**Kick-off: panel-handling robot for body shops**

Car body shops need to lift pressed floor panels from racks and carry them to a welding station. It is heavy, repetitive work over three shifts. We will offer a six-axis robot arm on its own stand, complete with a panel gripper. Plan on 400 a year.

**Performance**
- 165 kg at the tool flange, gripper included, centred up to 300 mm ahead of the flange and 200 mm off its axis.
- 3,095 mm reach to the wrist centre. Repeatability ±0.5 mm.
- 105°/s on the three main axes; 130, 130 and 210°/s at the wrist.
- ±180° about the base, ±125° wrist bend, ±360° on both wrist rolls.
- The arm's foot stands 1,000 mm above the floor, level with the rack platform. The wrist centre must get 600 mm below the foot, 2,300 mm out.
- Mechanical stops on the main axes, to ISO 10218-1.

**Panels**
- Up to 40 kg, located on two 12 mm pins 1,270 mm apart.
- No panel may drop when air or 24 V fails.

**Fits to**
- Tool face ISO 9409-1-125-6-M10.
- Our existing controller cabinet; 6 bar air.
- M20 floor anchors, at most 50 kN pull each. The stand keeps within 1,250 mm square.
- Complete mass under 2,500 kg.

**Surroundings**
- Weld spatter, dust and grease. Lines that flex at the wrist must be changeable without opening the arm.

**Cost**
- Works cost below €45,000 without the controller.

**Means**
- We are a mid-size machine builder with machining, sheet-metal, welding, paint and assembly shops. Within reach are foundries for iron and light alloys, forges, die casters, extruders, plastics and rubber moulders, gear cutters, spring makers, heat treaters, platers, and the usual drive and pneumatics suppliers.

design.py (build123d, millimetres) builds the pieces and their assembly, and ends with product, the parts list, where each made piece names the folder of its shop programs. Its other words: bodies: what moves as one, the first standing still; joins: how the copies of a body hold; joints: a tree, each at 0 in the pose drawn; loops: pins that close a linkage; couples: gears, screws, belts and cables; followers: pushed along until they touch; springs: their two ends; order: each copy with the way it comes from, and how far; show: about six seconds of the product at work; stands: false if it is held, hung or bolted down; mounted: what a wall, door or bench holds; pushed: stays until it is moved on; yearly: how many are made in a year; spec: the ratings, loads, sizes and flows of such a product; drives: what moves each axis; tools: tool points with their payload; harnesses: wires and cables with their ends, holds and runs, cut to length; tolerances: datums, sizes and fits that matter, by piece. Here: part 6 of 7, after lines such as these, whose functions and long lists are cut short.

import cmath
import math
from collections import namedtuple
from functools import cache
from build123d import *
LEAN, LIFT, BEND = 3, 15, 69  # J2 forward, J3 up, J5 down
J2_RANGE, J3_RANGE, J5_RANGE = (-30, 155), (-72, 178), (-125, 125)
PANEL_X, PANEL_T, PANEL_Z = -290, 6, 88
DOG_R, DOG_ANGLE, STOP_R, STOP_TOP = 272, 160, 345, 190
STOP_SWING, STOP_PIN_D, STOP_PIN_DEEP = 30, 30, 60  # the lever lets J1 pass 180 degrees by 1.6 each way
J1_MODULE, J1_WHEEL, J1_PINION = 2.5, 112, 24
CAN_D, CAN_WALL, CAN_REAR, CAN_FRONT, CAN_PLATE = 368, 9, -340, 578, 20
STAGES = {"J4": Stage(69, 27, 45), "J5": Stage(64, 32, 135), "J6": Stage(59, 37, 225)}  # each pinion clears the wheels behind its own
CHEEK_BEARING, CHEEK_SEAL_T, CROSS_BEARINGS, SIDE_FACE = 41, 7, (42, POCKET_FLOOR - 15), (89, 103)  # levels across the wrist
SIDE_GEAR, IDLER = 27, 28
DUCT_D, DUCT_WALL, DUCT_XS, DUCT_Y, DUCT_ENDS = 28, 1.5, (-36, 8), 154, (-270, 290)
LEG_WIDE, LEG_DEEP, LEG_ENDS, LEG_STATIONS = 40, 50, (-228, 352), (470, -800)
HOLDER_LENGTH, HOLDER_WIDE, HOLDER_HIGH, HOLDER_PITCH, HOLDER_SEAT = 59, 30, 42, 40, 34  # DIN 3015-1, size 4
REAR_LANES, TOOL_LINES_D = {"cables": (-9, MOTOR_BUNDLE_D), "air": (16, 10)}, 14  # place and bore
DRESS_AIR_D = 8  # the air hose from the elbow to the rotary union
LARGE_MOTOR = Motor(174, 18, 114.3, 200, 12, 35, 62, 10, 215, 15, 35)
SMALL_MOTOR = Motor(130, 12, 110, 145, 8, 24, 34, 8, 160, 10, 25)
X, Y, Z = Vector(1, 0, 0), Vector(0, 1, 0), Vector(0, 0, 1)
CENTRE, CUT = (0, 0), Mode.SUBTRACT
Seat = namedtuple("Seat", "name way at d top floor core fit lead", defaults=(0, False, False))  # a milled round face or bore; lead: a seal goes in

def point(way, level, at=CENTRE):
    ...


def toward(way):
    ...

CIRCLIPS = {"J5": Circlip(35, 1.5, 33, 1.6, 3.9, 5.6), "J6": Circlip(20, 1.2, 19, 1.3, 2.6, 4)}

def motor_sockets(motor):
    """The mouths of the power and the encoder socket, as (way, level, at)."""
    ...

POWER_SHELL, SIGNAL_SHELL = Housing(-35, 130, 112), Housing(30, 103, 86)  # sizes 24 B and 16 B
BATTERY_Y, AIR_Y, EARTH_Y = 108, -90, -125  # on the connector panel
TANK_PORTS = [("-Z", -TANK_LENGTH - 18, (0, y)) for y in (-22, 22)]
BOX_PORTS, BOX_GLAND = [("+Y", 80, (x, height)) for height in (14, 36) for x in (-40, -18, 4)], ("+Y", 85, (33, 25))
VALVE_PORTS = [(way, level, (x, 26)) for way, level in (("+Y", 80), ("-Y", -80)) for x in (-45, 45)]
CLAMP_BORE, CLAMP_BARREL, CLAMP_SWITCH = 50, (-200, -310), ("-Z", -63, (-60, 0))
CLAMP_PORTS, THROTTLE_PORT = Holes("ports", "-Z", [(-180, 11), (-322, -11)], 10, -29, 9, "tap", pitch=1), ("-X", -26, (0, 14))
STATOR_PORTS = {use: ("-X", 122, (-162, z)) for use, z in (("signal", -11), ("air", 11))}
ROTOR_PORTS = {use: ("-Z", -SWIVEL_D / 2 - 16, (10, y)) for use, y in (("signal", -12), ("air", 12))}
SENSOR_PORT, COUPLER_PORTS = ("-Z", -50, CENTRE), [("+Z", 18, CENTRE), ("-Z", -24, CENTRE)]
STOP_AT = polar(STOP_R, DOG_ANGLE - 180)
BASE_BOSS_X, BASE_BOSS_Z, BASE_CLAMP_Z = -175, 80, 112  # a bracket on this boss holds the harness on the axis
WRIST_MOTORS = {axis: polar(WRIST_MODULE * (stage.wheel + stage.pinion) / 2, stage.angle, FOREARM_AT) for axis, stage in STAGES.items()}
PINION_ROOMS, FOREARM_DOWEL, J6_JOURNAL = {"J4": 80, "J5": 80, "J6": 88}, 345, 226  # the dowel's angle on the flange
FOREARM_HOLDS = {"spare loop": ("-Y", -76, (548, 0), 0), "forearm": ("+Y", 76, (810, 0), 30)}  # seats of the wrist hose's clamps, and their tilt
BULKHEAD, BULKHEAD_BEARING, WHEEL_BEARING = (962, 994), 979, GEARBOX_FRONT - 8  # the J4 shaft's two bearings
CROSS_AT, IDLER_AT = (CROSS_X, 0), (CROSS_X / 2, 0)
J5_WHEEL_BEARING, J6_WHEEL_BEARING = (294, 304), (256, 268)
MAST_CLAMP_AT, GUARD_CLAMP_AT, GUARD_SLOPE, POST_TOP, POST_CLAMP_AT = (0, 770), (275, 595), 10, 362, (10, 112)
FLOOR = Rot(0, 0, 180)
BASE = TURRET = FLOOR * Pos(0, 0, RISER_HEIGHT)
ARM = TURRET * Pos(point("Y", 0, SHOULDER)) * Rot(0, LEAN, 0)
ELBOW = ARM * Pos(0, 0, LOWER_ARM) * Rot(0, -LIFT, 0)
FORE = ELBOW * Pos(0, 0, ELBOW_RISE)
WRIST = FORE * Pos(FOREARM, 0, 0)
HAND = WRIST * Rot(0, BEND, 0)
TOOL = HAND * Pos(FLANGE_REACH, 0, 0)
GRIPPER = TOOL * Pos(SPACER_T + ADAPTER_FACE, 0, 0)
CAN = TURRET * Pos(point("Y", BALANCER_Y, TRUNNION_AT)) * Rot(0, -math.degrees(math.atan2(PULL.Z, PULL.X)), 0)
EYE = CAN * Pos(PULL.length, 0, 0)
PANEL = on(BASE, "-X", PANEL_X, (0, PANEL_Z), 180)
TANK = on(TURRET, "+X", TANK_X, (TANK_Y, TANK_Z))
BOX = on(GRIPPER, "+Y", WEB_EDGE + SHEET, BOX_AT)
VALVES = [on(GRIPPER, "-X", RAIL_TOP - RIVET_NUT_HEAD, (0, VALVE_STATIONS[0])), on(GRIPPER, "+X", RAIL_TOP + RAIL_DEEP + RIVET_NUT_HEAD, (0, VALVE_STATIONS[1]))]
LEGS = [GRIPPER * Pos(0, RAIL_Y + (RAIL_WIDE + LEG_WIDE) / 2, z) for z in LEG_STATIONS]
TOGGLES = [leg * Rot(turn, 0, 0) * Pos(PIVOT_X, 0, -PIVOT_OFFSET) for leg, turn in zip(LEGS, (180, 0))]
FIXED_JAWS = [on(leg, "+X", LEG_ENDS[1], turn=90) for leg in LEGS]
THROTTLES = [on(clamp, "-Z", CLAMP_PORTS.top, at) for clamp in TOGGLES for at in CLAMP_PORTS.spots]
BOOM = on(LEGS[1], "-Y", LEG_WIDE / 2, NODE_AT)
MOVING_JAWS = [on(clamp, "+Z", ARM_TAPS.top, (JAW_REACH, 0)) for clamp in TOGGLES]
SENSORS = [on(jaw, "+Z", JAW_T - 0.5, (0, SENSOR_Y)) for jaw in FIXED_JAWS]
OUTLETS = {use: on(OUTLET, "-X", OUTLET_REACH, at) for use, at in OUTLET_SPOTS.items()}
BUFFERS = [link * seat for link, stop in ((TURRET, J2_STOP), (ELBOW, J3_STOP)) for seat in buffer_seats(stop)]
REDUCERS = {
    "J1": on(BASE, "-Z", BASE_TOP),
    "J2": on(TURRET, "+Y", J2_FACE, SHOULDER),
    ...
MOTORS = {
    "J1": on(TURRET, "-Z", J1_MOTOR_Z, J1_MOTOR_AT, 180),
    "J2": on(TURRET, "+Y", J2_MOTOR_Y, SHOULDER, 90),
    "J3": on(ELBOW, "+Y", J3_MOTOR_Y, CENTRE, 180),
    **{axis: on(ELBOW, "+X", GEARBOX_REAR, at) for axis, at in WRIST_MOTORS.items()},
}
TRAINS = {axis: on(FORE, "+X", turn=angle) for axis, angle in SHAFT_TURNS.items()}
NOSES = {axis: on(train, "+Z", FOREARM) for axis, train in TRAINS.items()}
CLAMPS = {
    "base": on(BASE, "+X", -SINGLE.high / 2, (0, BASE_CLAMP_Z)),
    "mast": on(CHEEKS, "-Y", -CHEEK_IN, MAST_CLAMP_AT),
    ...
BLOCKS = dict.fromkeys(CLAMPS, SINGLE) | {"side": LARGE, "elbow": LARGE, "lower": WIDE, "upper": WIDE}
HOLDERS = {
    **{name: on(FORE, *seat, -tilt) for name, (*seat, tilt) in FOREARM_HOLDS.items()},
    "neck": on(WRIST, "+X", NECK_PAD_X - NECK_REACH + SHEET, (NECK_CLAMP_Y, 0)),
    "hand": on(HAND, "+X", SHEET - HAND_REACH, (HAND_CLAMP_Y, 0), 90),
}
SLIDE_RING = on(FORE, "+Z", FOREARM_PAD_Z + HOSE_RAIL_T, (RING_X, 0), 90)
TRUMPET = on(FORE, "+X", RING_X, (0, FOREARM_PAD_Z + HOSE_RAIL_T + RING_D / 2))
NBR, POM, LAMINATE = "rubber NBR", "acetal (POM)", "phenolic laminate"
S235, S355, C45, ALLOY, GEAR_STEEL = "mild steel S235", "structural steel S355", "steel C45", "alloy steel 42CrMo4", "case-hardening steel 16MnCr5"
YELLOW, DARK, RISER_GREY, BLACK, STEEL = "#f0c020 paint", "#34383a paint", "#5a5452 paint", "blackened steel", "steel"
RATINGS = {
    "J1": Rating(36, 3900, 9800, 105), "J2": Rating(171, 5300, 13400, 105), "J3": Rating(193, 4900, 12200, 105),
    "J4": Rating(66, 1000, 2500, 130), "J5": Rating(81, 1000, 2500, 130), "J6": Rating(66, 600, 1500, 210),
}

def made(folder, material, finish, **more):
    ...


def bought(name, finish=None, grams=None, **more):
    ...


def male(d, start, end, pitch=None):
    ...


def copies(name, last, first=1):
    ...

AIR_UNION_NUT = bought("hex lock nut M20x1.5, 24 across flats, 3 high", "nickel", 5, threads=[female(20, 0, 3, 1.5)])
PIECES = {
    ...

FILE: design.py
    "Air outlet": bought(f"push-in bulkhead union from 10 to {DRESS_AIR_D} mm hose, M20x1.5", "nickel", 60, threads=[male(20, -18, 0, 1.5)]),
    "Air outlet nut": AIR_UNION_NUT,
    "Cable post": made("cable_post", S355, YELLOW),
    "Cable shelf": made("cable_shelf", S355, YELLOW),
    "Post screw": bought("ISO4762 M8x30"),
    "Post nut": bought("ISO4032 M8"),
    "Trunk rubber": made("trunk_rubber", NBR, "black rubber"),
    "Single strap": made("single_strap", S235, YELLOW),
    "Strap screw": bought("ISO4762 M6x10"),
    "Motor cable rubber": made("motor_cable_rubber", NBR, "black rubber"),
    "Motor sleeve rubber": made("motor_sleeve_rubber", NBR, "black rubber"),
    "Hose rubber": made("hose_rubber", NBR, "black rubber"),
    "Tool line rubber": made("tool_line_rubber", NBR, "black rubber"),
    "Dress sleeve rubber": made("dress_sleeve_rubber", NBR, "black rubber"),
    "Large strap": made("large_strap", S235, YELLOW),
    "Tray strap": made("tray_strap", S235, YELLOW),
    "Tray strap screw": bought("ISO4762 M6x16"),
    "Tray rubber": made("tray_rubber", NBR, "black rubber"),
    "Hose rail": made("hose_rail", S235, DARK),
    "Hose rail screw": bought("ISO4762 M8x20"),
    "Hose plate": made("hose_plate", S235, YELLOW),
    "Hose plate screw": bought("ISO4762 M6x16"),
    "Slide ring": made("slide_ring", POM, "black plastic"),
    "Slide ring screw": bought("ISO4762 M8x20"),
    "Hose trumpet": bought("slit polyamide snap-in trumpet for conduit, 36 x 46 x 120", "black plastic", 130),
    "Neck bracket": made("neck_bracket", S355, YELLOW),
    "Neck bracket screw": bought("ISO4762 M8x20"),
    "Hand bracket": made("hand_bracket", S355, YELLOW),
    "Hand bracket screw": bought("ISO4762 M8x65"),
    "Torque arm screw": bought("ISO4762 M6x12"),
    "Hose clamp": bought("aluminium pipe clamp DIN 3015-1, size 4, for 26.9", "#34383a paint", 120),
    "Hose clamp screw": bought("ISO4762 M6x45"),
}
BODIES = {
    "base": [
        "Floor plate-1", "Riser drum-1", "Top plate-1", "Base-1", *copies("Foot washer", 8), *copies("Foot bolt", 8), "Cable pipe-1", "Pipe O-ring-1",
        *copies("Pipe screw", 4), "Connector panel-1", *copies("Panel screw", 6), "Power socket-1", "Signal socket-1", "Battery box-1",
        *copies("Socket screw", 12), "Air inlet-1", "Air inlet nut-1", *copies("Earth screw", 2), *copies("Earth lock washer", 2),
        *copies("Board post", 4), "Battery board-1", *copies("Board screw", 4), "Stop sleeve-1", "Stop pivot screw-1", *copies("Stop pin", 2),
        "J1 reducer carrier-1", *copies("J1 reducer disc", 2), *copies("J1 reducer crankshaft", 3), "J1 face O-ring-1",
        "J1 sun bearing outer ring-1", *copies("J1 carrier screw", 18), "Trunk rubber-1", "Single strap-1", *copies("Strap screw", 2),
        "Base cable bracket-1", *copies("Base bracket screw", 2),
    ],
    "stop lever": ["Stop lever-1"],
    "turret": [
        "J1 reducer case-1", *copies("J1 main bearing", 2), "J1 lip seal-1", "J1 O-ring-1", *copies("J1 case screw", 16),
        "Centre bearing outer ring-1", "Turret-1", "Pipe seal-1", *copies("Main motor stator", 2), *copies("Main motor brake", 2),
        *copies("Main motor encoder", 2), *copies("Main motor O-ring", 2), *copies("J1 motor screw", 4), "Stop dog-1", "Dog screw-1",
        *copies("Grease nipple", 2), *copies("Outlet plug", 2), *copies("Stop buffer", 2), *copies("Buffer screw", 2), *copies("Buffer cap", 2),
        "Tank mount-1", *copies("Tank mount screw", 4), "Air tank-1", "Air tank cap-1", *copies("Tank screw", 4), *copies("Tank cap screw", 8),
        "J2 reducer case-1", *copies("J2 main bearing", 2), "J2 lip seal-1",
        "J2 O-ring-1", *copies("J2 case screw", 16), *copies("J2 motor screw", 4), "Outer bracket-1", "Inner bracket-1", *copies("Bracket bolt", 9),
        *copies("Trunnion bearing outer ring", 2), *copies("Trunnion cap", 2), *copies("Cap screw", 8), "Cable mast-1", *copies("Mast screw", 2),
        "Rear cable bracket-1", *copies("Rear bracket screw", 2), "Cable guard-1", *copies("Guard screw", 2), "Trunk rubber-2",
        *copies("Single strap", 3, 2), "Single strap-5", *copies("Strap screw", 6, 3), *copies("Strap screw", 10, 9), *copies("Strap screw", 16, 15),
        "Motor cable rubber-1", "Motor sleeve rubber-2", "Dress sleeve rubber-1", "Large strap-1",
    ],
    "J1 input": ["J1 sun-1", "J1 sun bearing inner ring-1", "Centre wheel-1", "Centre bearing inner ring-1"],
    "J1 rotor": ["Main motor rotor-1", "J1 pinion-1", "End washer-1", "J1 draw screw-1"],
    "lower arm": [
        "J2 reducer carrier-1", *copies("J2 reducer disc", 2), *copies("J2 reducer crankshaft", 3), "J2 face O-ring-1", "Lower arm-1",
        *copies("J2 carrier screw", 18), *copies("J3 carrier screw", 18), "Grease nipple-3", "Rod end bearing inner ring-1", "Crank pin-1",
        "Crank spacer-1", *copies("Crank pin screw", 4), "J3 reducer carrier-1", *copies("J3 reducer disc", 2), *copies("J3 reducer crankshaft", 3),
        "J3 face O-ring-1", "Cable tray-1", *copies("Tray screw", 4), *copies("Tray rubber", 2), *copies("Tray strap", 2), *copies("Tray strap screw", 4),
    ],
    "J2 rotor": ["Main motor rotor-2", "J2 sun-1", "J2 draw screw-1"],
    "can": [
        *copies("Trunnion", 2), *copies("Trunnion bearing inner ring", 2), "Balancer can-1", "Can bottom-1", "Can lid-1", *copies("Lid screw", 4),
        "Can flange-1", *copies("Lifting boss", 2), "Can front plate-1", *copies("Can screw", 8), *copies("Trunnion doubler", 2), "Rod guide-1",
        "Rod bush-1", "Rod wiper-1", "Outer spring seat-1", "Inner spring seat-1", "Outer spring-1", "Inner spring-1",
    ],
    "rod": [
        "Balancer rod-1", "Piston-1", "Guide ring-1", *copies("Screw sleeve", 4), *copies("Guide ring screw", 4), "Piston nut-1",
        "Outer spring seat-2", "Inner spring seat-2", "Rod end-1", "Rod set screw-1", "Rod end bearing outer ring-1",
    ],
    "elbow": [
        "J3 reducer case-1", *copies("J3 main bearing", 2), "J3 lip seal-1", "J3 O-ring-1", *copies("J3 case screw", 16), "Elbow housing-1",
        "Main motor stator-3", "Main motor brake-3", "Main motor encoder-3", "Main motor O-ring-3", *copies("J3 motor screw", 4),
        *copies("Stop buffer", 4, 3), *copies("Buffer screw", 4, 3), *copies("Buffer cap", 4, 3),
        *copies("Grease nipple", 5, 4), *copies("Outlet plug", 5, 3), *copies("Wrist motor stator", 3),
        *copies("Wrist motor brake", 3), *copies("Wrist motor encoder", 3), *copies("Wrist motor O-ring", 3), *copies("J4 motor screw", 4),
        *copies("J5 motor screw", 4), *copies("J6 motor screw", 4), "Forearm-1", *copies("Forearm screw", 12), "Forearm O-ring-1",
        "J4 wheel bearing outer ring-1", "J6 end bearing outer ring-1", "Bulkhead bearing outer ring-1", "J4 reducer case-1",
        *copies("J4 main bearing", 2), "J4 lip seal-1", "J4 O-ring-1", *copies("J4 case screw", 12), "Elbow cable bracket-1",
        *copies("Elbow bracket screw", 2), "Hose guide-1", *copies("Hose guide screw", 2), "Cable post-1", "Cable shelf-1", *copies("Post screw", 2),
        *copies("Post nut", 2), "Motor sleeve rubber-1", "Single strap-4", "Single strap-6", *copies("Strap screw", 8, 7),
        *copies("Strap screw", 12, 11), "Hose rubber-1", "Dress sleeve rubber-2", "Large strap-2", *copies("Strap screw", 18, 17), "Slide ring-1",
        *copies("Screw sleeve", 6, 5), *copies("Slide ring screw", 2), *copies("Forearm washer", 12), "Spring pin-1", *copies("Tube seal", 2),
        "Outlet bracket-1", *copies("Outlet bracket screw", 2), "Tool socket-1", "Tool socket nut-1", "Air outlet-1", "Air outlet nut-1",
        "Hose trumpet-1", "Hose rail-1", *copies("Hose rail screw", 3), *copies("Hose clamp", 2), *copies("Hose clamp screw", 4),
    ],
    "J3 rotor": ["Main motor rotor-3", "J3 sun-1", "J3 draw screw-1"],
    "J4 rotor": ["Wrist motor rotor-1", "J4 pinion-1", "End washer-2", "J4 draw screw-1"],
    "J5 rotor": ["Wrist motor rotor-2", "J5 pinion-1", "End washer-3", "J5 draw screw-1"],
    "J6 rotor": ["Wrist motor rotor-3", "J6 pinion-1", "End washer-4", "J6 draw screw-1"],
    "J4 shaft": [
        "J4 wheel-1", "J4 shaft-1", *copies("Shaft key", 2), "J4 wheel bearing inner ring-1", "J5 wheel bearing outer ring-1",
        "Bulkhead bearing inner ring-1", "J4 sun-1",
    ],
    "J5 shaft": [
        "J5 wheel-1", "J5 shaft-1", "Shaft key-3", "J5 circlip-1", "J5 wheel bearing inner ring-1", "J6 wheel bearing outer ring-1", "J5 mitre pinion-1", "J5 shim-1",
        *copies("Neck bearing inner ring", 2), *copies("Nose bearing outer ring", 2), "Nose spacer-1", "Nose set screw-1",
    ],
    "J6 shaft": [
        "J6 wheel-1", "J6 shaft-1", "Shaft key-4", "J6 circlip-1", "J6 wheel bearing inner ring-1", "J6 end bearing inner ring-1", "J6 mitre pinion-1",
        *copies("Nose bearing inner ring", 2),
    ],
    "wrist": [
        "J4 reducer carrier-1", *copies("J4 reducer disc", 2), *copies("J4 reducer crankshaft", 3), "J4 face O-ring-1",
        *copies("J4 carrier screw", 9), "Wrist housing-1", *copies("Neck bearing outer ring", 2), "Neck spacer-1", "Mitre wheel bearing outer ring-1",
        "J5 reducer carrier-1", *copies("J5 reducer disc", 2), *copies("J5 reducer crankshaft", 3), "J5 face O-ring-1",
        *copies("J5 carrier screw", 9), "Cheek bearing outer ring-1", "Cheek seal-1", *copies("Spring pin", 7, 2), *copies("J5 wave spring", 2),
        "Neck bracket-1", *copies("Neck bracket screw", 2), "Hose clamp-3", *copies("Hose clamp screw", 6, 5),
    ],
    "J5 input": ["J5 mitre wheel-1", "J5 shim-2", "Mitre wheel bearing inner ring-1", "J5 sun-1", "Sun bearing inner ring-1"],
    "hand": [
        "J5 reducer case-1", *copies("J5 main bearing", 2), "J5 lip seal-1", "J5 O-ring-1", "Hand housing-1", "J5 cover-1",
        *copies("J5 cover screw", 10), *copies("Grease nipple", 7, 6), "Sun bearing outer ring-1", *copies("Cross bearing outer ring", 4),
        "Cheek bearing inner ring-1", "Cross cartridge-1", "Rear retainer-1", *copies("Cartridge screw", 5), "Front retainer-1",
        *copies("Retainer screw", 2), "Idler pin-1", "Idler bearing inner ring-1", "Idler washer-1", "Idler screw-1", "Cover gasket-1",
        "Gear cover-1", *copies("Gear cover screw", 7), "J6 reducer case-1", *copies("J6 main bearing", 2), "J6 lip seal-1", "J6 O-ring-1",
        *copies("J6 case screw", 12), "J6 input bearing outer ring-1", "Bearing cup-1", *copies("Cup screw", 4), "Outlet plug-6",
        "Cartridge O-ring-1", *copies("Cross wave spring", 2), "Hand bracket-1", *copies("Hand bracket screw", 2), "Hose clamp-4",
        *copies("Hose clamp screw", 8, 7), "Rotary union stator-1", *copies("Torque arm screw", 2),
    ],
    "rear cross shaft": ["Rear mitre shaft-1", "Cross shim-1", *copies("Cross bearing inner ring", 2), "Cross spacer-1", "Side gear-1"],
    "front cross shaft": ["Front mitre shaft-1", "Cross shim-2", *copies("Cross bearing inner ring", 4, 3), "Cross spacer-2", "Side gear-2"],
    "idler": ["Idler bearing outer ring-1", "Idler gear-1"],
    "flange": [
        "J6 reducer carrier-1", *copies("J6 reducer disc", 2), *copies("J6 reducer crankshaft", 3), "J6 face O-ring-1", "Tool flange-1",
        "J6 sun bearing outer ring-1", *copies("Flange screw", 12), "Flange plug-1", *copies("Tool pin", 2), "Tool spacer-1", "Adapter plate-1",
        "Gripper saddle-1", *copies("Tool washer", 6), *copies("Tool screw", 6), *copies("Gripper rail", 2),
        "Gripper beam-1", *copies("Leg lug", 4), *copies("Rivet nut", 8), *copies("Gripper leg", 2), *copies("Leg screw", 4),
        *copies("Toggle clamp body", 2), *copies("Toggle clamp screw", 4), *copies("Jaw", 2), *copies("Jaw screw", 4), *copies("Locating pin", 2),
        *copies("Part sensor", 2), *copies("Sensor nut", 2), "Junction box-1", *copies("Box screw", 4), *copies("Valve", 2), *copies("Valve screw", 8),
        "Single strap-7", *copies("Strap screw", 14, 13), "Tool line rubber-1", "Hose plate-1", *copies("Hose plate screw", 4), "Node plate-1",
        *copies("Node screw", 2), "Cross boom-1", *copies("Boom screw", 6), "Rotary union rotor-1", *copies("Rotary union screw", 4),
        *copies("Rail plug", 4), *copies("Rail tie", 3), *copies("Beam end", 2), *copies("Beam skid", 2), *copies("Tube hanger", 2), "Cross tube-1",
        *copies("Duct web", 2), *copies("Line duct", 2), *copies("Toggle clamp barrel", 2), *copies("Throttle elbow", 4), *copies("Silencer", 4),
    ],
    "J6 input": ["J6 sun-1", "J6 sun bearing inner ring-1", "J6 mitre wheel-1", "J6 shim-1", "J6 input bearing inner ring-1"],
    "front clamp": ["Toggle clamp arm-1", "Jaw-3", *copies("Jaw screw", 6, 5), *copies("Jaw pad", 2)],
    "rear clamp": ["Toggle clamp arm-2", "Jaw-4", *copies("Jaw screw", 8, 7), *copies("Jaw pad", 4, 3)],
}


def every(*names):
    """All copies of these pieces; a name with a number stands for itself."""
    return sorted((copy for body in BODIES.values() for copy in body if copy in names or copy.rpartition("-")[0] in names), key=lambda copy: int(copy.rpartition("-")[2]))


def place(frame, *at):
    return (frame * Pos(*at)).position


def heading(frame, way):
    return place(frame, toward(way)) - frame.position


def hinge(name, parent, body, frame, way, level=0, at=CENTRE, **more):
    return {"name": name, "type": "hinge", "on": parent, "moves": body, "at": place(frame, point(way, level, at)), "axis": heading(frame, way), **more}


def travel(limits, pose):
    return [limit - pose for limit in limits]


# The six ranges are the controller's; with this gripper on, it also bars the poses in which the gripper would meet the forearm.
JOINTS = [
    hinge("J1", "base", "turret", BASE, "+Z", 235, range=[-180, 180]),
    hinge("J2", "turret", "lower arm", ARM, "+Y", 20, range=travel(J2_RANGE, LEAN)),
    hinge("J3", "lower arm", "elbow", ELBOW, "-Y", 160, range=travel(J3_RANGE, LIFT)),
    hinge("J4", "elbow", "wrist", WRIST, "+X", -220, range=[-360, 360]),
    hinge("J5", "wrist", "hand", WRIST, "+Y", -95, range=travel(J5_RANGE, BEND)),
    hinge("J6", "hand", "flange", HAND, "+X", 170, range=[-360, 360]),
    hinge("balancer swing", "turret", "can", CAN, "+Y", range=[-12, 13]),
    {"name": "balancer stroke", "type": "slide", "on": "can", "moves": "rod", "at": place(CAN, CAN_FRONT, 0, 0), "axis": heading(CAN, "+X"), "range": [-18, 447]},
    hinge("stop lever", "base", "stop lever", BASE, "+Z", STOP_TOP + 10, STOP_AT, range=[-STOP_SWING, STOP_SWING]),
    *[hinge(f"{axis} rotor", "turret" if axis < "J3" else "elbow", f"{axis} rotor", frame, "+Z", -60) for axis, frame in MOTORS.items()],
    hinge("J1 input", "turret", "J1 input", TURRET, "+Z", 332),
    *[hinge(f"{axis} shaft", "elbow", f"{axis} shaft", FORE, "+X", level) for axis, level in (("J4", WHEEL_BEARING + 6), ("J5", J5_WHEEL_BEARING[0] + 5), ("J6", J6_JOURNAL + 1))],
    hinge("J5 input", "hand", "J5 input", HAND, "+Y", -133),
    hinge("rear cross shaft", "hand", "rear cross shaft", HAND, "+Y", CROSS_BEARINGS[1] + 7),
    hinge("idler", "hand", "idler", HAND, "+Y", SIDE_FACE[0] + 5, IDLER_AT),
    hinge("front cross shaft", "hand", "front cross shaft", HAND, "+Y", CROSS_BEARINGS[1] + 7, CROSS_AT),
    hinge("J6 input", "hand", "J6 input", HAND, "+X", 160),
    *[hinge(name, "flange", name, frame, "-Y", range=[0, 90]) for name, frame in zip(("front clamp", "rear clamp"), TOGGLES)],  # 0 is open, 90 shut
]


def couple(follows, drive, ratio, follower, driver, **more):
    return {"follows": follows, "drive": drive, "ratio": ratio, "between": [every(follower)[0], every(driver)[0]], **more}


# Each ratio holds with the other wrist axes still; in truth J4 also turns the J5 and J6 trains, and J5 the J6 train
COUPLES = [
    *[couple(f"{axis} input", axis, -RATINGS[axis].ratio, f"{axis} sun", f"{axis} reducer crankshaft", unit=True) for axis in ("J1", "J5")],  # their cases turn
    couple("J1 rotor", "J1 input", J1_WHEEL / J1_PINION, "J1 pinion", "Centre wheel"),
    *[couple(f"{axis} {part}", axis, RATINGS[axis].ratio, f"{axis} sun", f"{axis} reducer crankshaft", unit=True) for axis, part in (("J2", "rotor"), ("J3", "rotor"), ("J4", "shaft"), ("J6", "input"))],
    couple("J5 shaft", "J5 input", 1 / RATINGS["J5"].ratio - 1, "J5 mitre pinion", "J5 mitre wheel"),  # 1:1 in the wrist; the input is counted from the hand
    couple("front cross shaft", "J6 input", -1, "Front mitre shaft", "J6 mitre wheel"),
    couple("idler", "front cross shaft", -SIDE_GEAR / IDLER, "Idler gear", "Side gear-2"),
    couple("rear cross shaft", "idler", -IDLER / SIDE_GEAR, "Side gear-1", "Idler gear"),
    couple("J6 shaft", "rear cross shaft", 1, "J6 mitre pinion", "Rear mitre shaft"),
    *[couple(f"{axis} rotor", f"{axis} shaft", -stage.wheel / stage.pinion, f"{axis} pinion", f"{axis} wheel") for axis, stage in STAGES.items()],
]


def motor_parts(axis, *parts):
    number = int(axis[1]) - 1
    return [f"{('Main', 'Wrist')[number // 3]} motor {part}-{number % 3 + 1}" for part in parts]


# With 165 kg at full reach J2 carries 9940 N m; the balancer takes 4100 of it.
# The J6 motor turns with J4 as well as with J5
DRIVES = [
    *[{"joint": axis, "by": motor_parts(axis, "stator", "rotor"), "rated": r.torque, "peak": r.peak, "speed": r.speed, "brake": True, **{"J5": {"with": "J4"}, "J6": {"with": "J5"}}.get(axis, {})} for axis, r in RATINGS.items()],
    *[{"joint": name, "by": [f"Toggle clamp body-{k}", f"Toggle clamp arm-{k}"], "rated": 160, "peak": 160, "speed": 120} for k, name in ((1, "front clamp"), (2, "rear clamp"))],
]


def join(kind, host, *guests):
    return [[guest, every(host)[0], kind] for guest in every(*guests)]


def seated(name, number, shaft=None, housing=None):
    """The rings that are pressed; a ring with no host here slides in its seat, between shoulders or as the loose bearing."""
    return [one for host, ring in ((shaft, "inner"), (housing, "outer")) if host for one in join("press", host, f"{name} {ring} ring-{number}")]


RUBBERS = dict(zip(CLAMPS, [copy for kind in ("Trunk", "Motor cable", "Motor sleeve", "Hose", "Tool line", "Dress sleeve", "Tray") for copy in every(f"{kind} rubber")]))
STRAPS = dict(zip(CLAMPS, [copy for kind in ("Single", "Large", "Tray") for copy in every(f"{kind} strap")]))
JOINS = [
    *join("weld", "Riser drum", "Floor plate", "Top plate"),  # MAG fillets, here and below; at the floor plate a leg of 8, inside and out
    *join("weld", "Balancer can", "Can bottom", "Can flange", "Trunnion doubler", "Lifting boss"),
    *join("weld", "Can front plate", "Outer spring seat-1"),
    *join("weld", "Piston", "Outer spring seat-2"),
    *[[f"{guest}-{k}", f"{host}-{k}", "weld"] for guest, host in (("Trunnion", "Trunnion doubler"), ("Inner spring seat", "Outer spring seat")) for k in (1, 2)],
    *join("weld", "Gripper saddle", "Adapter plate", "Gripper rail", "Duct web"),
    *join("weld", "Gripper beam", "Gripper rail", "Beam end", "Beam skid"),
    *join("weld", "Gripper rail-1", "Leg lug"),
    *join("weld", "Cable post", "Cable shelf"),
    *[weld for k in (1, 2) for weld in join("weld", f"Gripper rail-{k}", "Rail tie", f"Tube hanger-{k}") + join("weld", f"Duct web-{k}", "Line duct")],
    *join("weld", "Cross tube", "Tube hanger"),
    *[fit for k in (1, 2) for fit in join("press", f"Gripper rail-{k}", *copies("Rail plug", 2 * k, 2 * k - 1))],
    *join("crimp", "Gripper rail-1", *copies("Rivet nut", 2), *copies("Rivet nut", 6, 5)),
    *join("crimp", "Gripper rail-2", *copies("Rivet nut", 4, 3), *copies("Rivet nut", 8, 7)),
    *[[RUBBERS[name], STRAPS[name], "glue"] for name in CLAMPS],
    *[[cap, sleeve, "press"] for cap, sleeve in zip(every("Buffer cap"), every("Stop buffer"))],
    *join("press", "Base", "Stop pin"),
    *join("press", "Turret", "Pipe seal"),  # the cases of seals and the wrapped bush are drawn at the size of their bores
    *join("press", "Forearm", "Tube seal"),
    *join("press", "Wrist housing", "Cheek seal", *copies("Spring pin", 7, 2)),
    *join("press", "Elbow housing", "Spring pin-1"),
    *join("press", "J1 sun", "Centre wheel"),
    *join("press", "Can front plate", "Rod guide"),
    *join("press", "Rod guide", "Rod bush", "Rod wiper"),
    *join("press", "J4 shaft", "J4 wheel", "J4 sun"),  # sealing compound closes their keyways
    *join("press", "J5 shaft", "J5 wheel"),
    *join("press", "J6 shaft", "J6 wheel"),
    *[[f"{axis} circlip-1", f"{axis} shaft-1", "snap"] for axis in CIRCLIPS],
    *join("press", "J5 sun", "J5 mitre wheel"),
    *join("press", "J6 sun", "J6 mitre wheel"),
    *join("press", "Rear mitre shaft", "Side gear-1"),
    *join("press", "Front mitre shaft", "Side gear-2"),
    *join("press", "Hand housing", "Idler pin"),
    *join("press", "Tool flange", "Tool pin-1", "Flange plug"),  # an m6 pin and a rubber cap, drawn at the size of their holes
    *join("press", "Adapter plate", "Tool pin-2"),
    *join("snap", "Slide ring", "Hose trumpet"),
    *[[f"Locating pin-{k}", f"Jaw-{k}", "press"] for k in (1, 2)],
    *seated("Centre bearing", 1, "J1 sun"),
    *seated("Trunnion bearing", 1, "Trunnion-1"),
    *seated("Trunnion bearing", 2, "Trunnion-2"),
    *seated("Rod end bearing", 1, housing="Rod end"),
    *seated("J4 wheel bearing", 1, "J4 wheel"),
    *seated("J5 wheel bearing", 1, "J5 shaft"),
    *seated("J6 wheel bearing", 1, "J6 shaft"),
    *seated("J6 end bearing", 1, "J6 shaft"),
    *seated("Bulkhead bearing", 1, "J4 sun"),
    *seated("Neck bearing", 1, "J5 mitre pinion"),
    *seated("Neck bearing", 2, "J5 mitre pinion"),
    *seated("Nose bearing", 1, "J6 mitre pinion"),
    *seated("Nose bearing", 2, "J6 mitre pinion"),
    *seated("Mitre wheel bearing", 1, "J5 mitre wheel"),
    *seated("Cheek bearing", 1, housing="Wrist housing"),
    *seated("Cross bearing", 1, "Rear mitre shaft"),
    *seated("Cross bearing", 2, "Rear mitre shaft"),
    *seated("Cross bearing", 3, "Front mitre shaft"),
    *seated("Cross bearing", 4, "Front mitre shaft"),
    *seated("Sun bearing", 1, "J5 sun"),
    *seated("J6 input bearing", 1, "J6 mitre wheel"),
    *seated("Idler bearing", 1, "Idler pin", "Idler gear"),  # its C4 clearance allows for both fits
]


# ---------------------------------------------------------------- order of assembly
def put(frame, way, distance, *names):
    """One step for each name or list of names, all from the same side."""
    lots = [[name] if isinstance(name, str) else name for name in names]
    return [{"put": lot if lot[0][0] == "@" else every(*lot), "from": heading(frame, way), "travel": distance} for lot in lots]


def group(name, first, *steps):
    start = {"put": put(BASE, "+Z", 0, first)[0]["put"]}
    return {"group": name, "steps": [start, *[step for some in steps for step in some]]}


def rings(name, number=1):
    return [f"{name} inner ring-{number}", f"{name} outer ring-{number}"]


def reducer_group(axis):
    parts = [f"{axis} {part}" for part in ("reducer case", "reducer carrier", "reducer disc", "reducer crankshaft", "main bearing", "lip seal", "sun bearing inner ring", "sun bearing outer ring")]
    return group(f"{axis} reducer", parts, put(REDUCERS[axis], "-Z", 120, f"{axis} O-ring"), put(REDUCERS[axis], "+Z", 20, f"{axis} face O-ring"))


def motor_steps(axis, *on_shaft):
    unit = group(f"{axis} motor", motor_parts(axis, "stator", "rotor", "brake", "encoder"), put(MOTORS[axis], "+Z", 150, *motor_parts(axis, "O-ring"), *on_shaft, f"{axis} draw screw"))
    return [unit, *put(MOTORS[axis], "-Z", 280, f"@{axis} motor", f"{axis} motor screw")]


def buffer_steps(*numbers):
    return [step for k in numbers for step in put(BUFFERS[k - 1], "+Z", 100, f"Stop buffer-{k}", f"Buffer screw-{k}", f"Buffer cap-{k}")]


def clamp_steps(name):
    k, screws = 2 * list(CLAMPS).index(name), every("Strap screw") + every("Tray strap screw")
    return put(CLAMPS[name], "+Z", BLOCKS[name].high + 14, RUBBERS[name], STRAPS[name], screws[k : k + 2])


def holder_steps(name):
    k = list(HOLDERS).index(name) + 1
    return put(HOLDERS[name], "+Z", 55, f"Hose clamp-{k}", copies("Hose clamp screw", 2 * k, 2 * k - 1))


# The works lowers the turret with its reducer onto the base; here the base comes up to it
SWING_STEPS = [
    {"put": ["Turret-1"]},
    group("centre gear", "J1 sun", put(TURRET, "+Z", 60, "Centre wheel", rings("Centre bearing"))),
    reducer_group("J1"),
    group("J1 drive", "@J1 reducer", put(TURRET, "+Z", 140, "@centre gear")),
    group("foot", "Base", put(BASE, "+Z", 60, "Stop pin", "Stop lever", "Stop sleeve", "Stop pivot screw", "Earth lock washer-2", "Earth screw-2")),
    group("pipe", "Cable pipe", put(BASE, "+Z", 220, "Pipe O-ring")),
    *put(TURRET, "-Z", 300, "@J1 drive", "J1 case screw", "Stop dog"),
    *put(TURRET, "+Z", 50, "Dog screw"),
    *put(TURRET, "-Z", 300, "@foot", "J1 carrier screw", "@pipe", "Pipe screw"),
    *put(TURRET, "+Z", 50, "Pipe seal", "Rear cable bracket", "Rear bracket screw", "Tank mount", "Tank mount screw"),
    *motor_steps("J1", "J1 pinion", "End washer-1"),
    *put(TANK, "-Z", 60, ["Air tank", "Air tank cap"], "Tank cap screw", "Tank screw"),
]
SHOULDER_STEPS = [
    reducer_group("J2"),
    *put(TURRET, "+Y", 300, "@J2 reducer", "J2 case screw"),
    *buffer_steps(1, 2),
    *put(TURRET, "+Y", 300, "Lower arm", "J2 carrier screw"),
    *motor_steps("J2", "J2 sun"),
]
# The springs go in at their free length, and a guarded press closes the can and draws the rod out to the crank pin
BALANCER_STEPS = [
    group("piston", "Piston", put(CAN, "+X", 80, "Outer spring seat-2", "Inner spring seat-2", "Balancer rod"), put(CAN, "-X", 60, "Piston nut", "Guide ring", copies("Screw sleeve", 4), "Guide ring screw")),
    group("front plate", "Can front plate", put(CAN, "-X", 70, "Outer spring seat-1", "Inner spring seat-1", "Rod guide", "Rod bush"), put(CAN, "+X", 20, "Rod wiper")),
    group("rod end", "Rod end", put(EYE, "+Y", 60, rings("Rod end bearing")), put(EYE, "-Y", 60, "Crank spacer")),
    group("inner bracket", "Inner bracket", put(CAN, "+Y", 40, "Cable mast", "Mast screw")),
    group(
        "balancer", "Balancer can",
        put(CAN, "-X", 40, "Can bottom"), put(CAN, "+Y", 40, "Trunnion doubler-1", "Trunnion-1"), put(CAN, "-Y", 40, "Trunnion doubler-2", "Trunnion-2"), put(CAN, "+Z", 40, "Lifting boss"),
        put(CAN, "+X", 1000, "Can flange", "@piston", "Outer spring", "Inner spring", "@front plate", "Can screw", "@rod end"),
        put(EYE, "+Y", 30, "Rod set screw"), put(CAN, "-X", 30, "Can lid", "Lid screw"),
        put(CAN, "+Y", 80, "Outer bracket", rings("Trunnion bearing", 1), "Trunnion cap-1", copies("Cap screw", 4)),
        put(CAN, "-Y", 80, "@inner bracket", rings("Trunnion bearing", 2), "Trunnion cap-2", copies("Cap screw", 8, 5)),
    ),
    {"put": ["@balancer"], "path": [heading(TURRET, "+Z") * 2, heading(TURRET, "-X") * 170, heading(TURRET, "+Z") * 800]},
    *put(TURRET, "+Z", 70, "Bracket bolt"),
    *put(ARM, "+Y", 170, "Crank pin", "Crank pin screw", "Cable tray", "Tray screw"),
]
ELBOW_STEPS = [
    reducer_group("J3"),
    group("post", "Cable post", put(ELBOW, "+Z", 20, "Cable shelf")),
    group(
        "elbow", "Elbow housing",
        put(ELBOW, "+Y", 150, "@J3 reducer", "J3 case screw"), buffer_steps(3, 4),
        put(ELBOW, "+Z", 100, "@post"), put(ELBOW, "+Y", 60, "Post screw"), put(ELBOW, "-Y", 20, "Post nut"), put(ELBOW, "-Z", 15, "Outlet plug-4"), put(ELBOW, "-X", 20, "Outlet plug-3"),
    ),
    *put(ELBOW, "-Y", 100, "@elbow"),
    *put(ARM, "+Y", 120, "J3 carrier screw"),
    *motor_steps("J3", "J3 sun"),
]


def shaft_group(axis, key, *behind):
    """The wheel is pressed on at the bench, with the shaft's far end on the press table."""
    return group(f"{axis} shaft", f"{axis} shaft", put(FORE, "-X", 60, f"{axis} circlip", rings(f"{axis} wheel bearing")), put(TRAINS[axis], "+X", 20, f"Shaft key-{key}"), put(FORE, "-X", 60, f"{axis} wheel", *behind))


def cross_group(k, end):
    stack = f"Cross shim-{k}", rings("Cross bearing", 2 * k - 1), f"Cross spacer-{k}", rings("Cross bearing", 2 * k), f"{end} retainer", f"Side gear-{k}"
    return group(f"cross shaft {k}", f"{end} mitre shaft", put(HAND, "+Y", 80, *stack))


# The J4 wheel is pressed on while the sun, at the open nose, stands on the press table.
FOREARM_STEPS = [
    group("J4 input", "J4 sun", put(FORE, "-X", 40, rings("Bulkhead bearing"))),
    group("J4 shaft", "J4 shaft", put(TRAINS["J4"], "+X", 20, copies("Shaft key", 2)), put(FORE, "+X", 60, "@J4 input")),
    group("J4 wheel", "J4 wheel", put(FORE, "+X", 40, rings("J4 wheel bearing"))),
    shaft_group("J5", 3),
    shaft_group("J6", 4, rings("J6 end bearing")),
    group(
        "forearm", "Forearm",
        put(FORE, "-X", 40, "Tube seal-1", "Forearm O-ring"), put(FORE, "+X", 760, "Tube seal-2", "@J4 shaft"),
        put(FORE, "-X", 1000, "@J4 wheel", "@J5 shaft", "@J6 shaft"), put(FORE, "-Z", 20, "Outlet plug-5"),
    ),
    *put(FORE, "+X", 130, "Spring pin-1", "@forearm", *every("Forearm washer"), *every("Forearm screw")),
]
WRIST_STEPS = [
    group("nose", "J6 mitre pinion", put(WRIST, "-X", 100, rings("Nose bearing", 1), "Nose spacer", rings("Nose bearing", 2))),
    group(
        "pinion cartridge", "J5 mitre pinion",
        put(WRIST, "-X", 120, "J5 shim-1", rings("Neck bearing", 1), "Neck spacer", rings("Neck bearing", 2)), put(WRIST, "+X", 120, "@nose"), put(NOSES["J5"], "+X", 30, "Nose set screw"),
    ),
    group("mitre wheel", "J5 mitre wheel", put(WRIST, "-Y", 60, "J5 shim-2", rings("Mitre wheel bearing"), "J5 sun")),
    cross_group(1, "Rear"),
    cross_group(2, "Front"),
    group("cartridge", "Cross cartridge", put(HAND, "-Y", 50, "Cartridge O-ring")),
    group("idler", "Idler gear", put(HAND, "-Y", 30, rings("Idler bearing"))),
    reducer_group("J4"),
    reducer_group("J5"),
    group("J6 mitre", "J6 mitre wheel", put(HAND, "+X", 40, "J6 shim", rings("J6 input bearing"), "J6 sun")),
    reducer_group("J6"),
    group(
        "wrist", "Wrist housing",
        put(WRIST, "-X", 200, copies("Spring pin", 4, 2), "J5 wave spring-1", "@pinion cartridge", "@J4 reducer", "J4 carrier screw"), put(WRIST, "+Y", 30, rings("Cheek bearing"), "Cheek seal"),
        put(HAND, "+X", 200, "Hand housing"), put(WRIST, "-Y", 60, copies("Spring pin", 7, 5)),
        put(HAND, "-Y", 150, "J5 wave spring-2", "@mitre wheel", "@J5 reducer", "J5 carrier screw", rings("Sun bearing"), "J5 cover", "J5 cover screw", "Grease nipple-6", "Outlet plug-6"),
        put(HAND, "+Y", 120, "@cartridge", "Cross wave spring", "@cross shaft 1", "Cartridge screw", "@cross shaft 2", "Retainer screw"),
        put(HAND, "+Y", 60, "Idler pin", "@idler", "Idler washer", "Idler screw", "Cover gasket", "Gear cover", "Gear cover screw", "Grease nipple-7"),
        put(HAND, "+X", 100, "@J6 mitre", "Bearing cup", "Cup screw", "@J6 reducer", "J6 case screw", "Tool flange", "Flange screw", "Flange plug"),
    ),
    *put(FORE, "+X", 200, "@wrist"),
    *put(FORE, "+X", 80, *every("J4 case screw")),
    *[step for k, axis in enumerate(WRIST_MOTORS) for step in motor_steps(axis, f"{axis} pinion", f"End washer-{k + 2}")],
    *put(ELBOW, "+Y", 60, "Elbow cable bracket", "Elbow bracket screw", "Grease nipple-3"),
    group("outlets", "Outlet bracket", put(ELBOW, "-Y", 50, ["Tool socket", "Air outlet"]), put(ELBOW, "+Y", 40, ["Tool socket nut", "Air outlet nut"])),
    group("hose guide", "Hose guide", put(ELBOW, "-X", 70, "@outlets", "Outlet bracket screw")),
    *put(ELBOW, "+Z", 60, "@hose guide", "Hose guide screw", copies("Grease nipple", 5, 4)),
    *put(TURRET, "+Z", 30, "Grease nipple-1"),
    *put(TURRET, "-Y", 40, "Grease nipple-2", copies("Outlet plug", 2)),
]


def jaw_steps(k):
    clamp, fixed, moving = TOGGLES[k - 1], FIXED_JAWS[k - 1], MOVING_JAWS[k - 1]
    return [
        *put(fixed, "+Z", 40, f"Jaw-{k}", copies("Jaw screw", 2 * k, 2 * k - 1), f"Locating pin-{k}"),
        *put(fixed, "-Z", 50, f"Part sensor-{k}", f"Sensor nut-{k}"),
        *put(clamp, "-Z", 40, [f"Toggle clamp {part}-{k}" for part in ("body", "barrel", "arm")], copies("Throttle elbow", 2 * k, 2 * k - 1)),
        *put(moving, "+Z", 80, copies("Toggle clamp screw", 2 * k, 2 * k - 1), f"Jaw-{k + 2}", copies("Jaw screw", 2 * k + 4, 2 * k + 3), copies("Jaw pad", 2 * k, 2 * k - 1)),
    ]


GRIPPER_STEPS = [
    group("junction box", "Hose plate", put(BOX, "+Z", 30, "Junction box"), put(BOX, "-Z", 30, "Box screw")),
    group("node", "Node plate", put(BOOM, "+Z", 30, "Cross boom"), put(BOOM, "-Z", 30, "Boom screw")),
    group(
        "gripper", "Gripper saddle",
        put(TOOL, "-X", 40, "Adapter plate"), put(TOOL, "+X", 70, "Gripper rail", "Rail tie", "Gripper beam", "Beam end", "Beam skid", "Tube hanger", copies("Leg lug", 4, 3)),
        put(TOOL, "+Y", 260, "Cross tube", "Duct web"), put(TOOL, "+Z", 460, "Line duct"),
        put(TOOL, "-X", 40, copies("Leg lug", 2), copies("Rivet nut", 4), "Tool pin-2", "Valve-1", copies("Valve screw", 4)),
        put(TOOL, "-Z", 30, ["Rail plug-1", "Rail plug-3"]), put(TOOL, "+Z", 30, ["Rail plug-2", "Rail plug-4"]),
        put(TOOL, "+X", 80, copies("Rivet nut", 8, 5), "Valve-2", copies("Valve screw", 8, 5)),
        put(TOOL, "-X", 60, ["Rotary union rotor", "Rotary union stator"], "Rotary union screw"),
        put(TOOL, "+Y", 70, "Silencer", "Gripper leg", "Leg screw", "@node", "Node screw", "@junction box", "Hose plate screw"), jaw_steps(1), jaw_steps(2),
    ),
    *put(TOOL, "+X", 160, "Tool pin-1", "Tool spacer", "@gripper"),
    *put(TOOL, "+X", 270, "Tool washer", "Tool screw"),
]
# The harness is laid into each slit rubber before its strap is screwed down; here it follows them in one step
WIRING_STEPS = [
    group("trumpet", "Slide ring", put(TRUMPET, "-Z", 80, "Hose trumpet")),
    *put(SLIDE_RING, "+Z", 40, "Hose rail", "Hose rail screw", "@trumpet", copies("Screw sleeve", 6, 5), "Slide ring screw"),
    *[step for name in FOREARM_HOLDS for step in holder_steps(name)],
    group("neck clamp", "Neck bracket", holder_steps("neck")),
    group("hand clamp", "Hand bracket", holder_steps("hand")),
    *put(WRIST, "-Y", 30, "@neck clamp", "Neck bracket screw", "@hand clamp", "Torque arm screw"),
    *put(WRIST, "-Y", 80, "Hand bracket screw"),
    *[step for name in CLAMPS if name not in ("base", "guard") for step in clamp_steps(name)],
    group("base clamp", "Base cable bracket", clamp_steps("base")),
    *put(BASE, "-Z", 160, "@base clamp", "Base bracket screw"),
    group("guard", "Cable guard", clamp_steps("guard")),
    *put(TURRET, "+Y", 100, "@guard", "Guard screw"),
    group(
        "panel", "Connector panel",
        put(PANEL, "+Z", 90, ["Power socket", "Signal socket", "Battery box", "Air inlet"], "Socket screw"),
        put(PANEL, "-Z", 40, "Air inlet nut", "Earth lock washer-1", "Earth screw-1", "Board post", "Battery board", "Board screw"),
    ),
    *put(PANEL, "+Z", 60, "@panel", "Panel screw"),
]
# On site the riser is anchored first and a crane lowers the robot onto it; here the riser comes up to the robot
SITE_STEPS = [
    group("riser", "Floor plate", put(FLOOR, "+Z", 100, "Riser drum", "Top plate")),
    *put(BASE, "-Z", 100, "@riser"),
    *put(BASE, "+Z", 90, *every("Foot washer"), *every("Foot bolt")),
]

# ---------------------------------------------------------------- wiring
# The controller stands in its own cabinet; its two-channel stop chain opens the contactors ahead of the amplifiers and drops the brakes.
# The motors give 1.65 N m an ampere and the gearing passes 85%, so these currents give each drive's rated and peak torque.
#   rail           source                   volts    amps          load and cable
#   J1, J3         servo amplifiers 1, 3    400 AC   18 (45 peak)  main motors, power socket pins 1 to 4 and 9 to 12, four cores of 6
#   J2             servo amplifier 2        400 AC   24 (60 peak)  main motor, power socket pins 5 to 8, four cores of 10
#   J4 to J6       servo amplifiers 4 to 6  400 AC   5 (15 peak)   wrist motors, power socket pins 13 to 24, four cores of 1
#   brakes         brake outputs 1 to 6     90 DC    0.4           power socket pins 25 to 36, two cores of 1 to each motor
#   encoders       encoder inputs 1 to 6    5 DC     0.2           signal socket pins 1 to 36, 6 x 0.25 screened
#   backup         four D cells             6 DC     0.001         battery board, then two cores of each encoder cable
#   tool           robot outputs 1 to 4     24 DC    0.2           two coils at each valve: signal socket pins 37 to 42, tool socket on the elbow, rotary union, junction box
#   grip           robot inputs 1 to 6      24 DC    0.1           open, shut and panel present at each clamp: pins 43 to 48, the same way
#   earth          site earth on the foot                          panel stud; a core to each motor, whose bare flange earths turret and elbow
#   air            works supply             6 bar                  tank, rotary union, junction box, valves, toggle clamps
# A pulse shifts a valve, and its spool stays there: without 24 V each clamp keeps its state, and without air its toggle stays locked.
# Across J1 the harness only twists: it stands straight between two clamps on the axis, 633 mm free, which is 284 degrees a metre.
# The motors' fine-stranded single cores bear 600, and the screened cables and the 6 mm hose that fills the tank 318 or more.
def plug(copy, kind, frame, way, level, at=CENTRE, **more):
    return {"on": copy, "by": kind, "at": place(frame, point(way, level, at)), "out": heading(frame, way), **more}


def hold(name, lane=0):
    return {"by": RUBBERS[name], "at": place(CLAMPS[name], lane, 0, BLOCKS[name].high / 2), "along": heading(CLAMPS[name], "+Y")}


def holder(name):
    return {"by": f"Hose clamp-{list(HOLDERS).index(name) + 1}", **breakout(HOLDERS[name], (0, 0, HOLDER_HIGH / 2), Y)}


def breakout(frame, at, direction):
    return {"at": place(frame, *at), "along": place(frame, direction.normalized()) - frame.position}


def led(frame, *points):
    return [place(frame, *at) for at in points]


def motor_plugs(axis):
    size, power = (SMALL_MOTOR, "M23 6") if axis in WRIST_MOTORS else (LARGE_MOTOR, "M40 6")
    ends = zip(("power", "encoder"), (power, "M17 6"), motor_parts(axis, "stator", "encoder"), motor_sockets(size))
    angled = {"exit": heading(ELBOW, "+Z")} if axis == "J3" else {}
    return {f"{axis} {use}": plug(copy, kind, MOTORS[axis], *mouth, keyed=f"label {axis}", **angled) for use, kind, copy, mouth in ends}


def cable(kind, start, end, cores, near=range(1, 13), far=range(1, 13), **more):
    """near and far: the pins of the cores at its two ends."""
    return {"kind": kind, "from": start, "to": end, "cores": [[net, str(a), str(b), colour, amps] for (net, colour, amps), a, b in zip(cores, near, far)], **more}


def motor_wires(axis):
    k, (size, amps) = int(axis[1]) - 1, (1, 5) if axis in WRIST_MOTORS else (10, 24) if axis == "J2" else (6, 18)
    cores = [  # in the order of the motor's pins
        (f"{axis}_U", 4 * k + 1, size, "brown", amps), (f"{axis}_V", 4 * k + 2, size, "black", amps), ("PE", 4 * k + 4, size, "green-yellow", 0),
        (f"{axis}_BRAKE+", 2 * k + 25, 1, "red", 0.4), (f"{axis}_BRAKE-", 2 * k + 26, 1, "blue", 0.4), (f"{axis}_W", 4 * k + 3, size, "grey", amps),
    ]
    return [[net, f"power.{pin}", f"{axis} power.{n}", f"{mm2} mm2 {colour} flex 600 V", load] for n, (net, pin, mm2, colour, load) in enumerate(cores, 1)]


def encoder_cable(axis):
    k, cores = int(axis[1]) - 1, [("5V", "red", 0.2), ("0V", "blue", 0.2), ("DATA+", "green", 0.02), ("DATA-", "yellow", 0.02), ("BAT", "brown", 0.001)]
    cores = [*[(f"{axis}_{net}", *rest) for net, *rest in cores], ("GND", "white", 0.001)]
    return cable("6x0.25 screened robot cable", "signal", f"{axis} encoder", cores, range(6 * k + 1, 6 * k + 7))


TOOL_CABLE = "12x0.14 screened robot cable"
TOOL_CORES = [
    ("+24V", "brown", 0.1), ("TOOL_0V", "blue", 0.3), ("GRIP_1", "white", 0.1), ("RELEASE_1", "green", 0.1), ("GRIP_2", "pink", 0.1), ("RELEASE_2", "yellow", 0.1),
    ("OPEN_1", "black", 0.01), ("SHUT_1", "grey", 0.01), ("PANEL_1", "red", 0.01), ("OPEN_2", "violet", 0.01), ("SHUT_2", "grey-pink", 0.01), ("PANEL_2", "red-blue", 0.01),
]


def hose(d, start, end, colour="black"):
    return {"kind": f"{colour} PU hose {d}x{d - 2}", "d": d, "from": start, "to": end}


def branches(start, *axes):
    power, encoder = ([[start, LEADS[f"{axis} {use}"][0], *LEADS[f"{axis} {use}"][1], f"{axis} {use}"] for axis in axes] for use in ("power", "encoder"))
    return [*[covered("sleeve", *run) for run in power], *encoder]


def covered(cover, *via):
    return {"via": list(via), "cover": cover}


MOTOR_SLEEVE, DRESS_SLEEVE, SHELF_SLEEVE, WRIST_HOSE = "grey conduit 36", "grey conduit 48", "conduit 36", "conduit 20"
LEADS = {  # free length, and where the fitter leads it
    "J1 power": (590, led(TURRET, (-60, -50, 865), (-240, -140, 760), (-245, -170, 635))),
    "J1 encoder": (465, led(TURRET, (-50, -50, 850), (-180, -140, 780), (-185, -170, 690))),
    "J2 power": (670, led(TURRET, (480, -300, 420), (640, -300, 270))), "J2 encoder": (530, []),
    "J3 power": (215, []), "J3 encoder": (255, []),
    "J4 power": (225, []), "J4 encoder": (250, []), "J5 power": (260, []), "J5 encoder": (330, []), "J6 power": (390, []), "J6 encoder": (440, []),
}
ROBOT_HARNESS = {
    "name": "Robot",
    "after": "Power socket-1",
    "ends": {
        "power": plug("Connector panel-1", "heavy-duty 37", PANEL, "-Z", PANEL_T - 12, (POWER_SHELL.y, 0), drawn="Power socket-1", amps=40, mm2=10),
        "signal": plug("Connector panel-1", "heavy-duty 72", PANEL, "-Z", PANEL_T - 12, (SIGNAL_SHELL.y, 0), drawn="Signal socket-1", amps=10, mm2=1.5),
        "air": plug("Air inlet-1", "fitting", PANEL, "-Z", PANEL_T - 30, (AIR_Y, 0)),
        "earth": {**plug("Earth screw-1", "ring M6", PANEL, "+Y", -30, (EARTH_Y, 0)), "row": heading(PANEL, "-Z")},
        "backup": {"board": "Battery board-1", "ref": "J2"},
        **{name: end for axis in MOTORS for name, end in motor_plugs(axis).items()},
        "tank in": plug("Air tank cap-1", "fitting", TANK, *TANK_PORTS[0]),
        "tank out": plug("Air tank cap-1", "fitting", TANK, *TANK_PORTS[1]),
        "tool socket": plug("Tool socket-1", "M12 12", OUTLETS["signal"], *COUPLER_PORTS[1]),
        "air outlet": plug("Air outlet-1", "fitting", OUTLETS["air"], "-Z", -30),
    },
    "holds": {
        **{name: hold(name) for name in ("base", "mast", "guard", "side", "lower", "upper", "elbow", "post")},
        **{f"rear {use}": hold("rear", lane) for use, (lane, _) in REAR_LANES.items()},
        "J2 fork": breakout(TURRET, (300, -300, 570), X),
        "J3 fork": breakout(ELBOW, (-150, -110, 220), -Z),
    },
    "runs": [
        covered("sleeve", "power", 355, *led(BASE, (-190, 32, 46), (-70, 12, 38), (-12, 2, 70)), "base"),
        covered("sleeve", "signal", 350, *led(BASE, (-190, -28, 46), (-70, -16, 38), (-12, -4, 70)), "base"),
        ["air", 350, *led(BASE, (-190, 88, 55), (-70, 42, 38), (-12, 8, 70)), "base"], ["power", 140, "earth"], ["signal", 105, "backup"],
        covered("grey sleeve", "base", MAST_CLAMP_AT[1] - BASE_CLAMP_Z + 2, "mast"),
        *branches("mast", "J1"),
        covered("sleeve", "mast", 700, *led(TURRET, (20, -110, 880), (150, -270, 680)), "J2 fork"),
        *branches("J2 fork", "J2"),
        ["mast", 460, *led(TURRET, (100, -25, 910)), "tank in"],
        ["tank out", 1300, *led(TURRET, (100, -80, 900), (-330, -110, 680), (-396, -20, 480)), "rear air"],
        covered("sleeve", "mast", 1025, *led(TURRET, (-120, -70, 885), (-320, -90, 700), (-396, 0, 480)), "rear cables"),
        ["rear air", 840, *led(TURRET, (-360, 390, 460), (-240, 436, 478), (-40, 436, 560), (180, 437, 585)), "guard"],
        covered("sleeve", "rear cables", 620, *led(TURRET, (-370, 430, 430), (-220, 498, 440)), "side"),
        covered(MOTOR_SLEEVE, "guard", 900, *led(TURRET, (430, 445, 545), (600, 440, 510), (745, 390, 680)), "lower"),
        covered(DRESS_SLEEVE, "side", 1200, *led(TURRET, (367, 500, 388), (600, 450, 460), (750, 390, 680)), "lower"),
        covered("sleeve", "lower", 327, "upper"),
        covered(DRESS_SLEEVE, "upper", 910, *led(ELBOW, (25, 385, -165), (165, 480, -45), (285, 475, 130)), "elbow"),
        covered(SHELF_SLEEVE, "elbow", 465, *led(ELBOW, (280, 270, 358), (200, 195, 395), (110, 135, 400)), "post"),
        *branches("post", "J4", "J5", "J6"),
        covered("sleeve", "post", 385, *led(ELBOW, (-95, 70, 385)), "J3 fork"),
        *branches("J3 fork", "J3"),
        ["elbow", 255, "tool socket"], ["elbow", 235, "air outlet"],
    ],
    "wires": [
        ["PE", "power.PE", "earth.1", "10 mm2 green-yellow"],
        *[wire for axis in MOTORS for wire in motor_wires(axis)],
        *[[net, f"backup.{2 * k + n}", f"signal.{6 * k + 4 + n}", f"AWG24 {colour}", 0.001] for k, axis in enumerate(MOTORS) for n, net, colour in ((1, f"{axis}_BAT", "red"), (2, "GND", "black"))],
    ],
    "cables": [
        *[encoder_cable(axis) for axis in MOTORS],
        cable(TOOL_CABLE, "signal", "tool socket", TOOL_CORES, range(37, 49)),
        hose(6, "air", "tank in"),
        hose(10, "tank out", "air outlet"),
    ],
}
# Each wrist axis has its own length of hose, so no pose of one takes slack from another. A hanging loop winds onto the forearm's nose with J4;
# a bow beside the J5 cover comes in along that axis and only twists, by 215 degrees a metre; and J6 turns the rotary union, without end.
WRIST_DRESS = {  # wears first, so it unplugs at both ends
    "name": "Wrist dress",
    "ends": {
        "elbow signal": plug("Tool socket-1", "M12 12", OUTLETS["signal"], *COUPLER_PORTS[0], keyed="pins; the robot's side has sockets"),
        "elbow air": plug("Air outlet-1", "fitting", OUTLETS["air"], "+Z", 24),
        "union signal": plug("Rotary union stator-1", "M12 12", HAND, *STATOR_PORTS["signal"]),
        "union air": plug("Rotary union stator-1", "fitting", HAND, *STATOR_PORTS["air"]),
    },
    "holds": {"guide": hold("guide"), **{name: holder(name) for name in HOLDERS}},
    "runs": [
        ["elbow signal", 100, "guide"], ["elbow air", 135, "guide"],
        covered(WRIST_HOSE, "guide", 930, *led(FORE, (330, -110, 205), (375, -170, 50), (410, -150, -110), (510, -130, -180), (590, -110, -120)), "spare loop"),
        covered(WRIST_HOSE, "spare loop", 530, *led(FORE, (560, -50, 100)), *led(TRUMPET, (0, 0, -55), (0, 0, 55)), *led(FORE, (775, 55, 98)), "forearm"),
        covered(WRIST_HOSE, "forearm", 1060, *led(FORE, (850, 95, -150), (885, 30, -300), (1000, -110, -300), (1110, -165, -170)), "neck"),
        covered(WRIST_HOSE, "neck", 580, *led(WRIST, (-125, -215, 125), (-85, -335, 145), (-40, -385, 60), (-22, -320, 3)), "hand"),
        ["hand", 138, "union signal"], ["hand", 172, "union air"],
    ],
    "cables": [cable(TOOL_CABLE, "elbow signal", "union signal", TOOL_CORES), hose(DRESS_AIR_D, "elbow air", "union air")],
}
TOOL_FEED = {
    "name": "Tool feed",
    "ends": {
        "signal": plug("Rotary union rotor-1", "M12 12", TOOL, *ROTOR_PORTS["signal"]),
        "air": plug("Rotary union rotor-1", "fitting", TOOL, *ROTOR_PORTS["air"]),
        "box": plug("Junction box-1", "lead", BOX, *BOX_GLAND),
    },
    "holds": {"saddle": hold("saddle"), "sleeve end": breakout(GRIPPER, (-160, 70, -460), Vector(0, -0.3, 1))},
    "runs": [
        ["signal", 145, "saddle"], ["air", 190, "saddle"], ["saddle", 230, "sleeve end"],
        covered(f"yellow {WRIST_HOSE}", "sleeve end", 575, *led(GRIPPER, (-110, 130, -570), (10, 185, -550), (35, 205, -460), (5, 207, -370)), "box"),
    ],
    "cables": [cable(TOOL_CABLE, "signal", "box", TOOL_CORES), hose(8, "air", "box")],
}
BATTERY_LEAD = {
    "name": "Battery lead",
    "after": "Board screw-1",
    "ends": {"cells": plug("Battery box-1", "lead", PANEL, "-Z", PANEL_T - 8, (BATTERY_Y, -45)), "board": {"board": "Battery board-1", "ref": "J1"}},
    "runs": [{"via": ["cells", 90, "board"], "cover": "twisted"}],
    "wires": [["+6V", "cells.1", "board.1", "AWG24 red", 0.002], ["GND", "cells.2", "board.2", "AWG24 black", 0.002]],
}


def jumper(name, start, end, route, line):
    return {"name": name, "ends": {"a": start, "b": end}, "runs": [["a", *route, "b"]], "cables": [line]}


def ducted(k, off=0):
    """The way of a line through one of the two ducts, from the rear."""
    rear, front = DUCT_ENDS
    return led(GRIPPER, *[(DUCT_XS[k] + off, DUCT_Y, z) for z in (rear - 50, rear, 0, front)])


def valve_lines(k, routes):
    valve, name, ports = VALVES[k], f"Valve-{k + 1}", BOX_PORTS[2 * k :: 3]
    coils = [(f"GRIP_{k + 1}", "black", 0.1), (f"RELEASE_{k + 1}", "white", 0.1), ("TOOL_0V", "blue", 0.1)]
    lead = cable("3x0.5 cable", "a", "b", coils, (4, 2, 3), (4, 2, 3))  # ISO 20401: coil 14 on 4, coil 12 on 2, 0 V on 3
    return [
        jumper(f"Valve {k + 1} lead", plug("Junction box-1", "M12 4", BOX, *ports[0], keyed=f"label V{k + 1}"), plug(name, "M12 4", valve, *VALVE_PORTS[0]), routes[0], lead),
        jumper(f"Valve {k + 1} air", plug("Junction box-1", "fitting", BOX, *ports[1]), plug(name, "fitting", valve, *VALVE_PORTS[1]), routes[1], hose(8, "a", "b")),
        *[
            jumper(f"Clamp {k + 1} {use}", plug(name, "fitting", valve, *VALVE_PORTS[2 + n]), plug(f"Throttle elbow-{2 * k + n + 1}", "fitting", THROTTLES[2 * k + n], *THROTTLE_PORT), routes[2 + n], hose(8, "a", "b", "yellow"))
            for n, use in enumerate(("open", "shut"))
        ],
    ]


def sensor_lead(k, route):
    """A Y lead from the junction box to a clamp's two switches and its part sensor."""
    supply = [("+24V", "brown", 0.03), ("TOOL_0V", "blue", 0.03)]
    return {
        "name": f"Sensor lead {k + 1}",
        "ends": {
            "box": plug("Junction box-1", "M12 5", BOX, *BOX_PORTS[1 + 3 * k], keyed=f"label S{k + 1}"),
            "clamp": plug(f"Toggle clamp body-{k + 1}", "M12 4", TOGGLES[k], *CLAMP_SWITCH, keyed="by length"),
            "panel": plug(f"Part sensor-{k + 1}", "M12 4", SENSORS[k], *SENSOR_PORT, keyed="by length"),
        },
        "holds": {"leg": {"tie": f"Gripper leg-{k + 1}", **breakout(LEGS[k], (190, -LEG_WIDE / 2 - 4.5, 0), X)}},
        "runs": [["box", *route, "leg"], ["leg", 110, "panel"], ["leg", 390, *led(LEGS[k], (270, -70, 70 - 140 * k), (310, -50, 210 - 420 * k)), "clamp"]],
        "cables": [
            cable("4x0.25 cable", "box", "clamp", [*supply, (f"OPEN_{k + 1}", "white", 0.01), (f"SHUT_{k + 1}", "black", 0.01)], (1, 3, 2, 4), (1, 3, 2, 4)),
            cable("3x0.25 cable", "box", "panel", [*supply, (f"PANEL_{k + 1}", "black", 0.01)], (1, 3, 5), (1, 3, 4)),
        ],
    }


HARNESSES = [
    ROBOT_HARNESS,
    WRIST_DRESS,
    TOOL_FEED,
    BATTERY_LEAD,
    *valve_lines(0, [
        [1170, *led(GRIPPER, (-48, 175, -395)), *ducted(1, -5), *led(GRIPPER, (-25, 90, 385), (-25, -20, 440))], [1125, *led(GRIPPER, (-70, 190, -375)), *ducted(0), *led(GRIPPER, (-34, 90, 400))],
        [630, *led(GRIPPER, (-70, 70, 795), (-95, 127, 720), (20, 127, 610))], [530, *led(GRIPPER, (-40, 0, 810), (-60, 120, 780), (-30, 149, 630))],
    ]),
    *valve_lines(1, [
        [395, *led(GRIPPER, (10, 175, -390), (85, 115, -395))], [490, *led(GRIPPER, (20, 205, -385), (110, 130, -390), (100, 10, -400))],
        [795, *led(GRIPPER, (20, -40, -700), (-80, 60, -730), (-90, 180, -770), (-70, 185, -880), (30, 149, -912))], [530, *led(GRIPPER, (20, 45, -695), (-50, 110, -720), (-60, 185, -800), (-40, 150, -895))],
    ]),
    sensor_lead(0, [1105, *led(GRIPPER, (-32, 175, -390)), *ducted(1, 5), *led(GRIPPER, (60, 140, 400), (115, 113, 455))]),
    sensor_lead(1, [595, *led(GRIPPER, (-20, 170, -450), (40, 128, -620), (75, 126, -690), (150, 126, -765))]),
]


def registers(cuts):
    """Registers too large for the boring head are milled to the gauge."""
    seats = [cut for cut in cuts if isinstance(cut, Seat) and cut.fit and cut.d > 100]
    return {"features": [{"at": point(seat.way, (seat.top + seat.floor) / 2, seat.at), "d": seat.d, "size": "H7"} for seat in seats]}
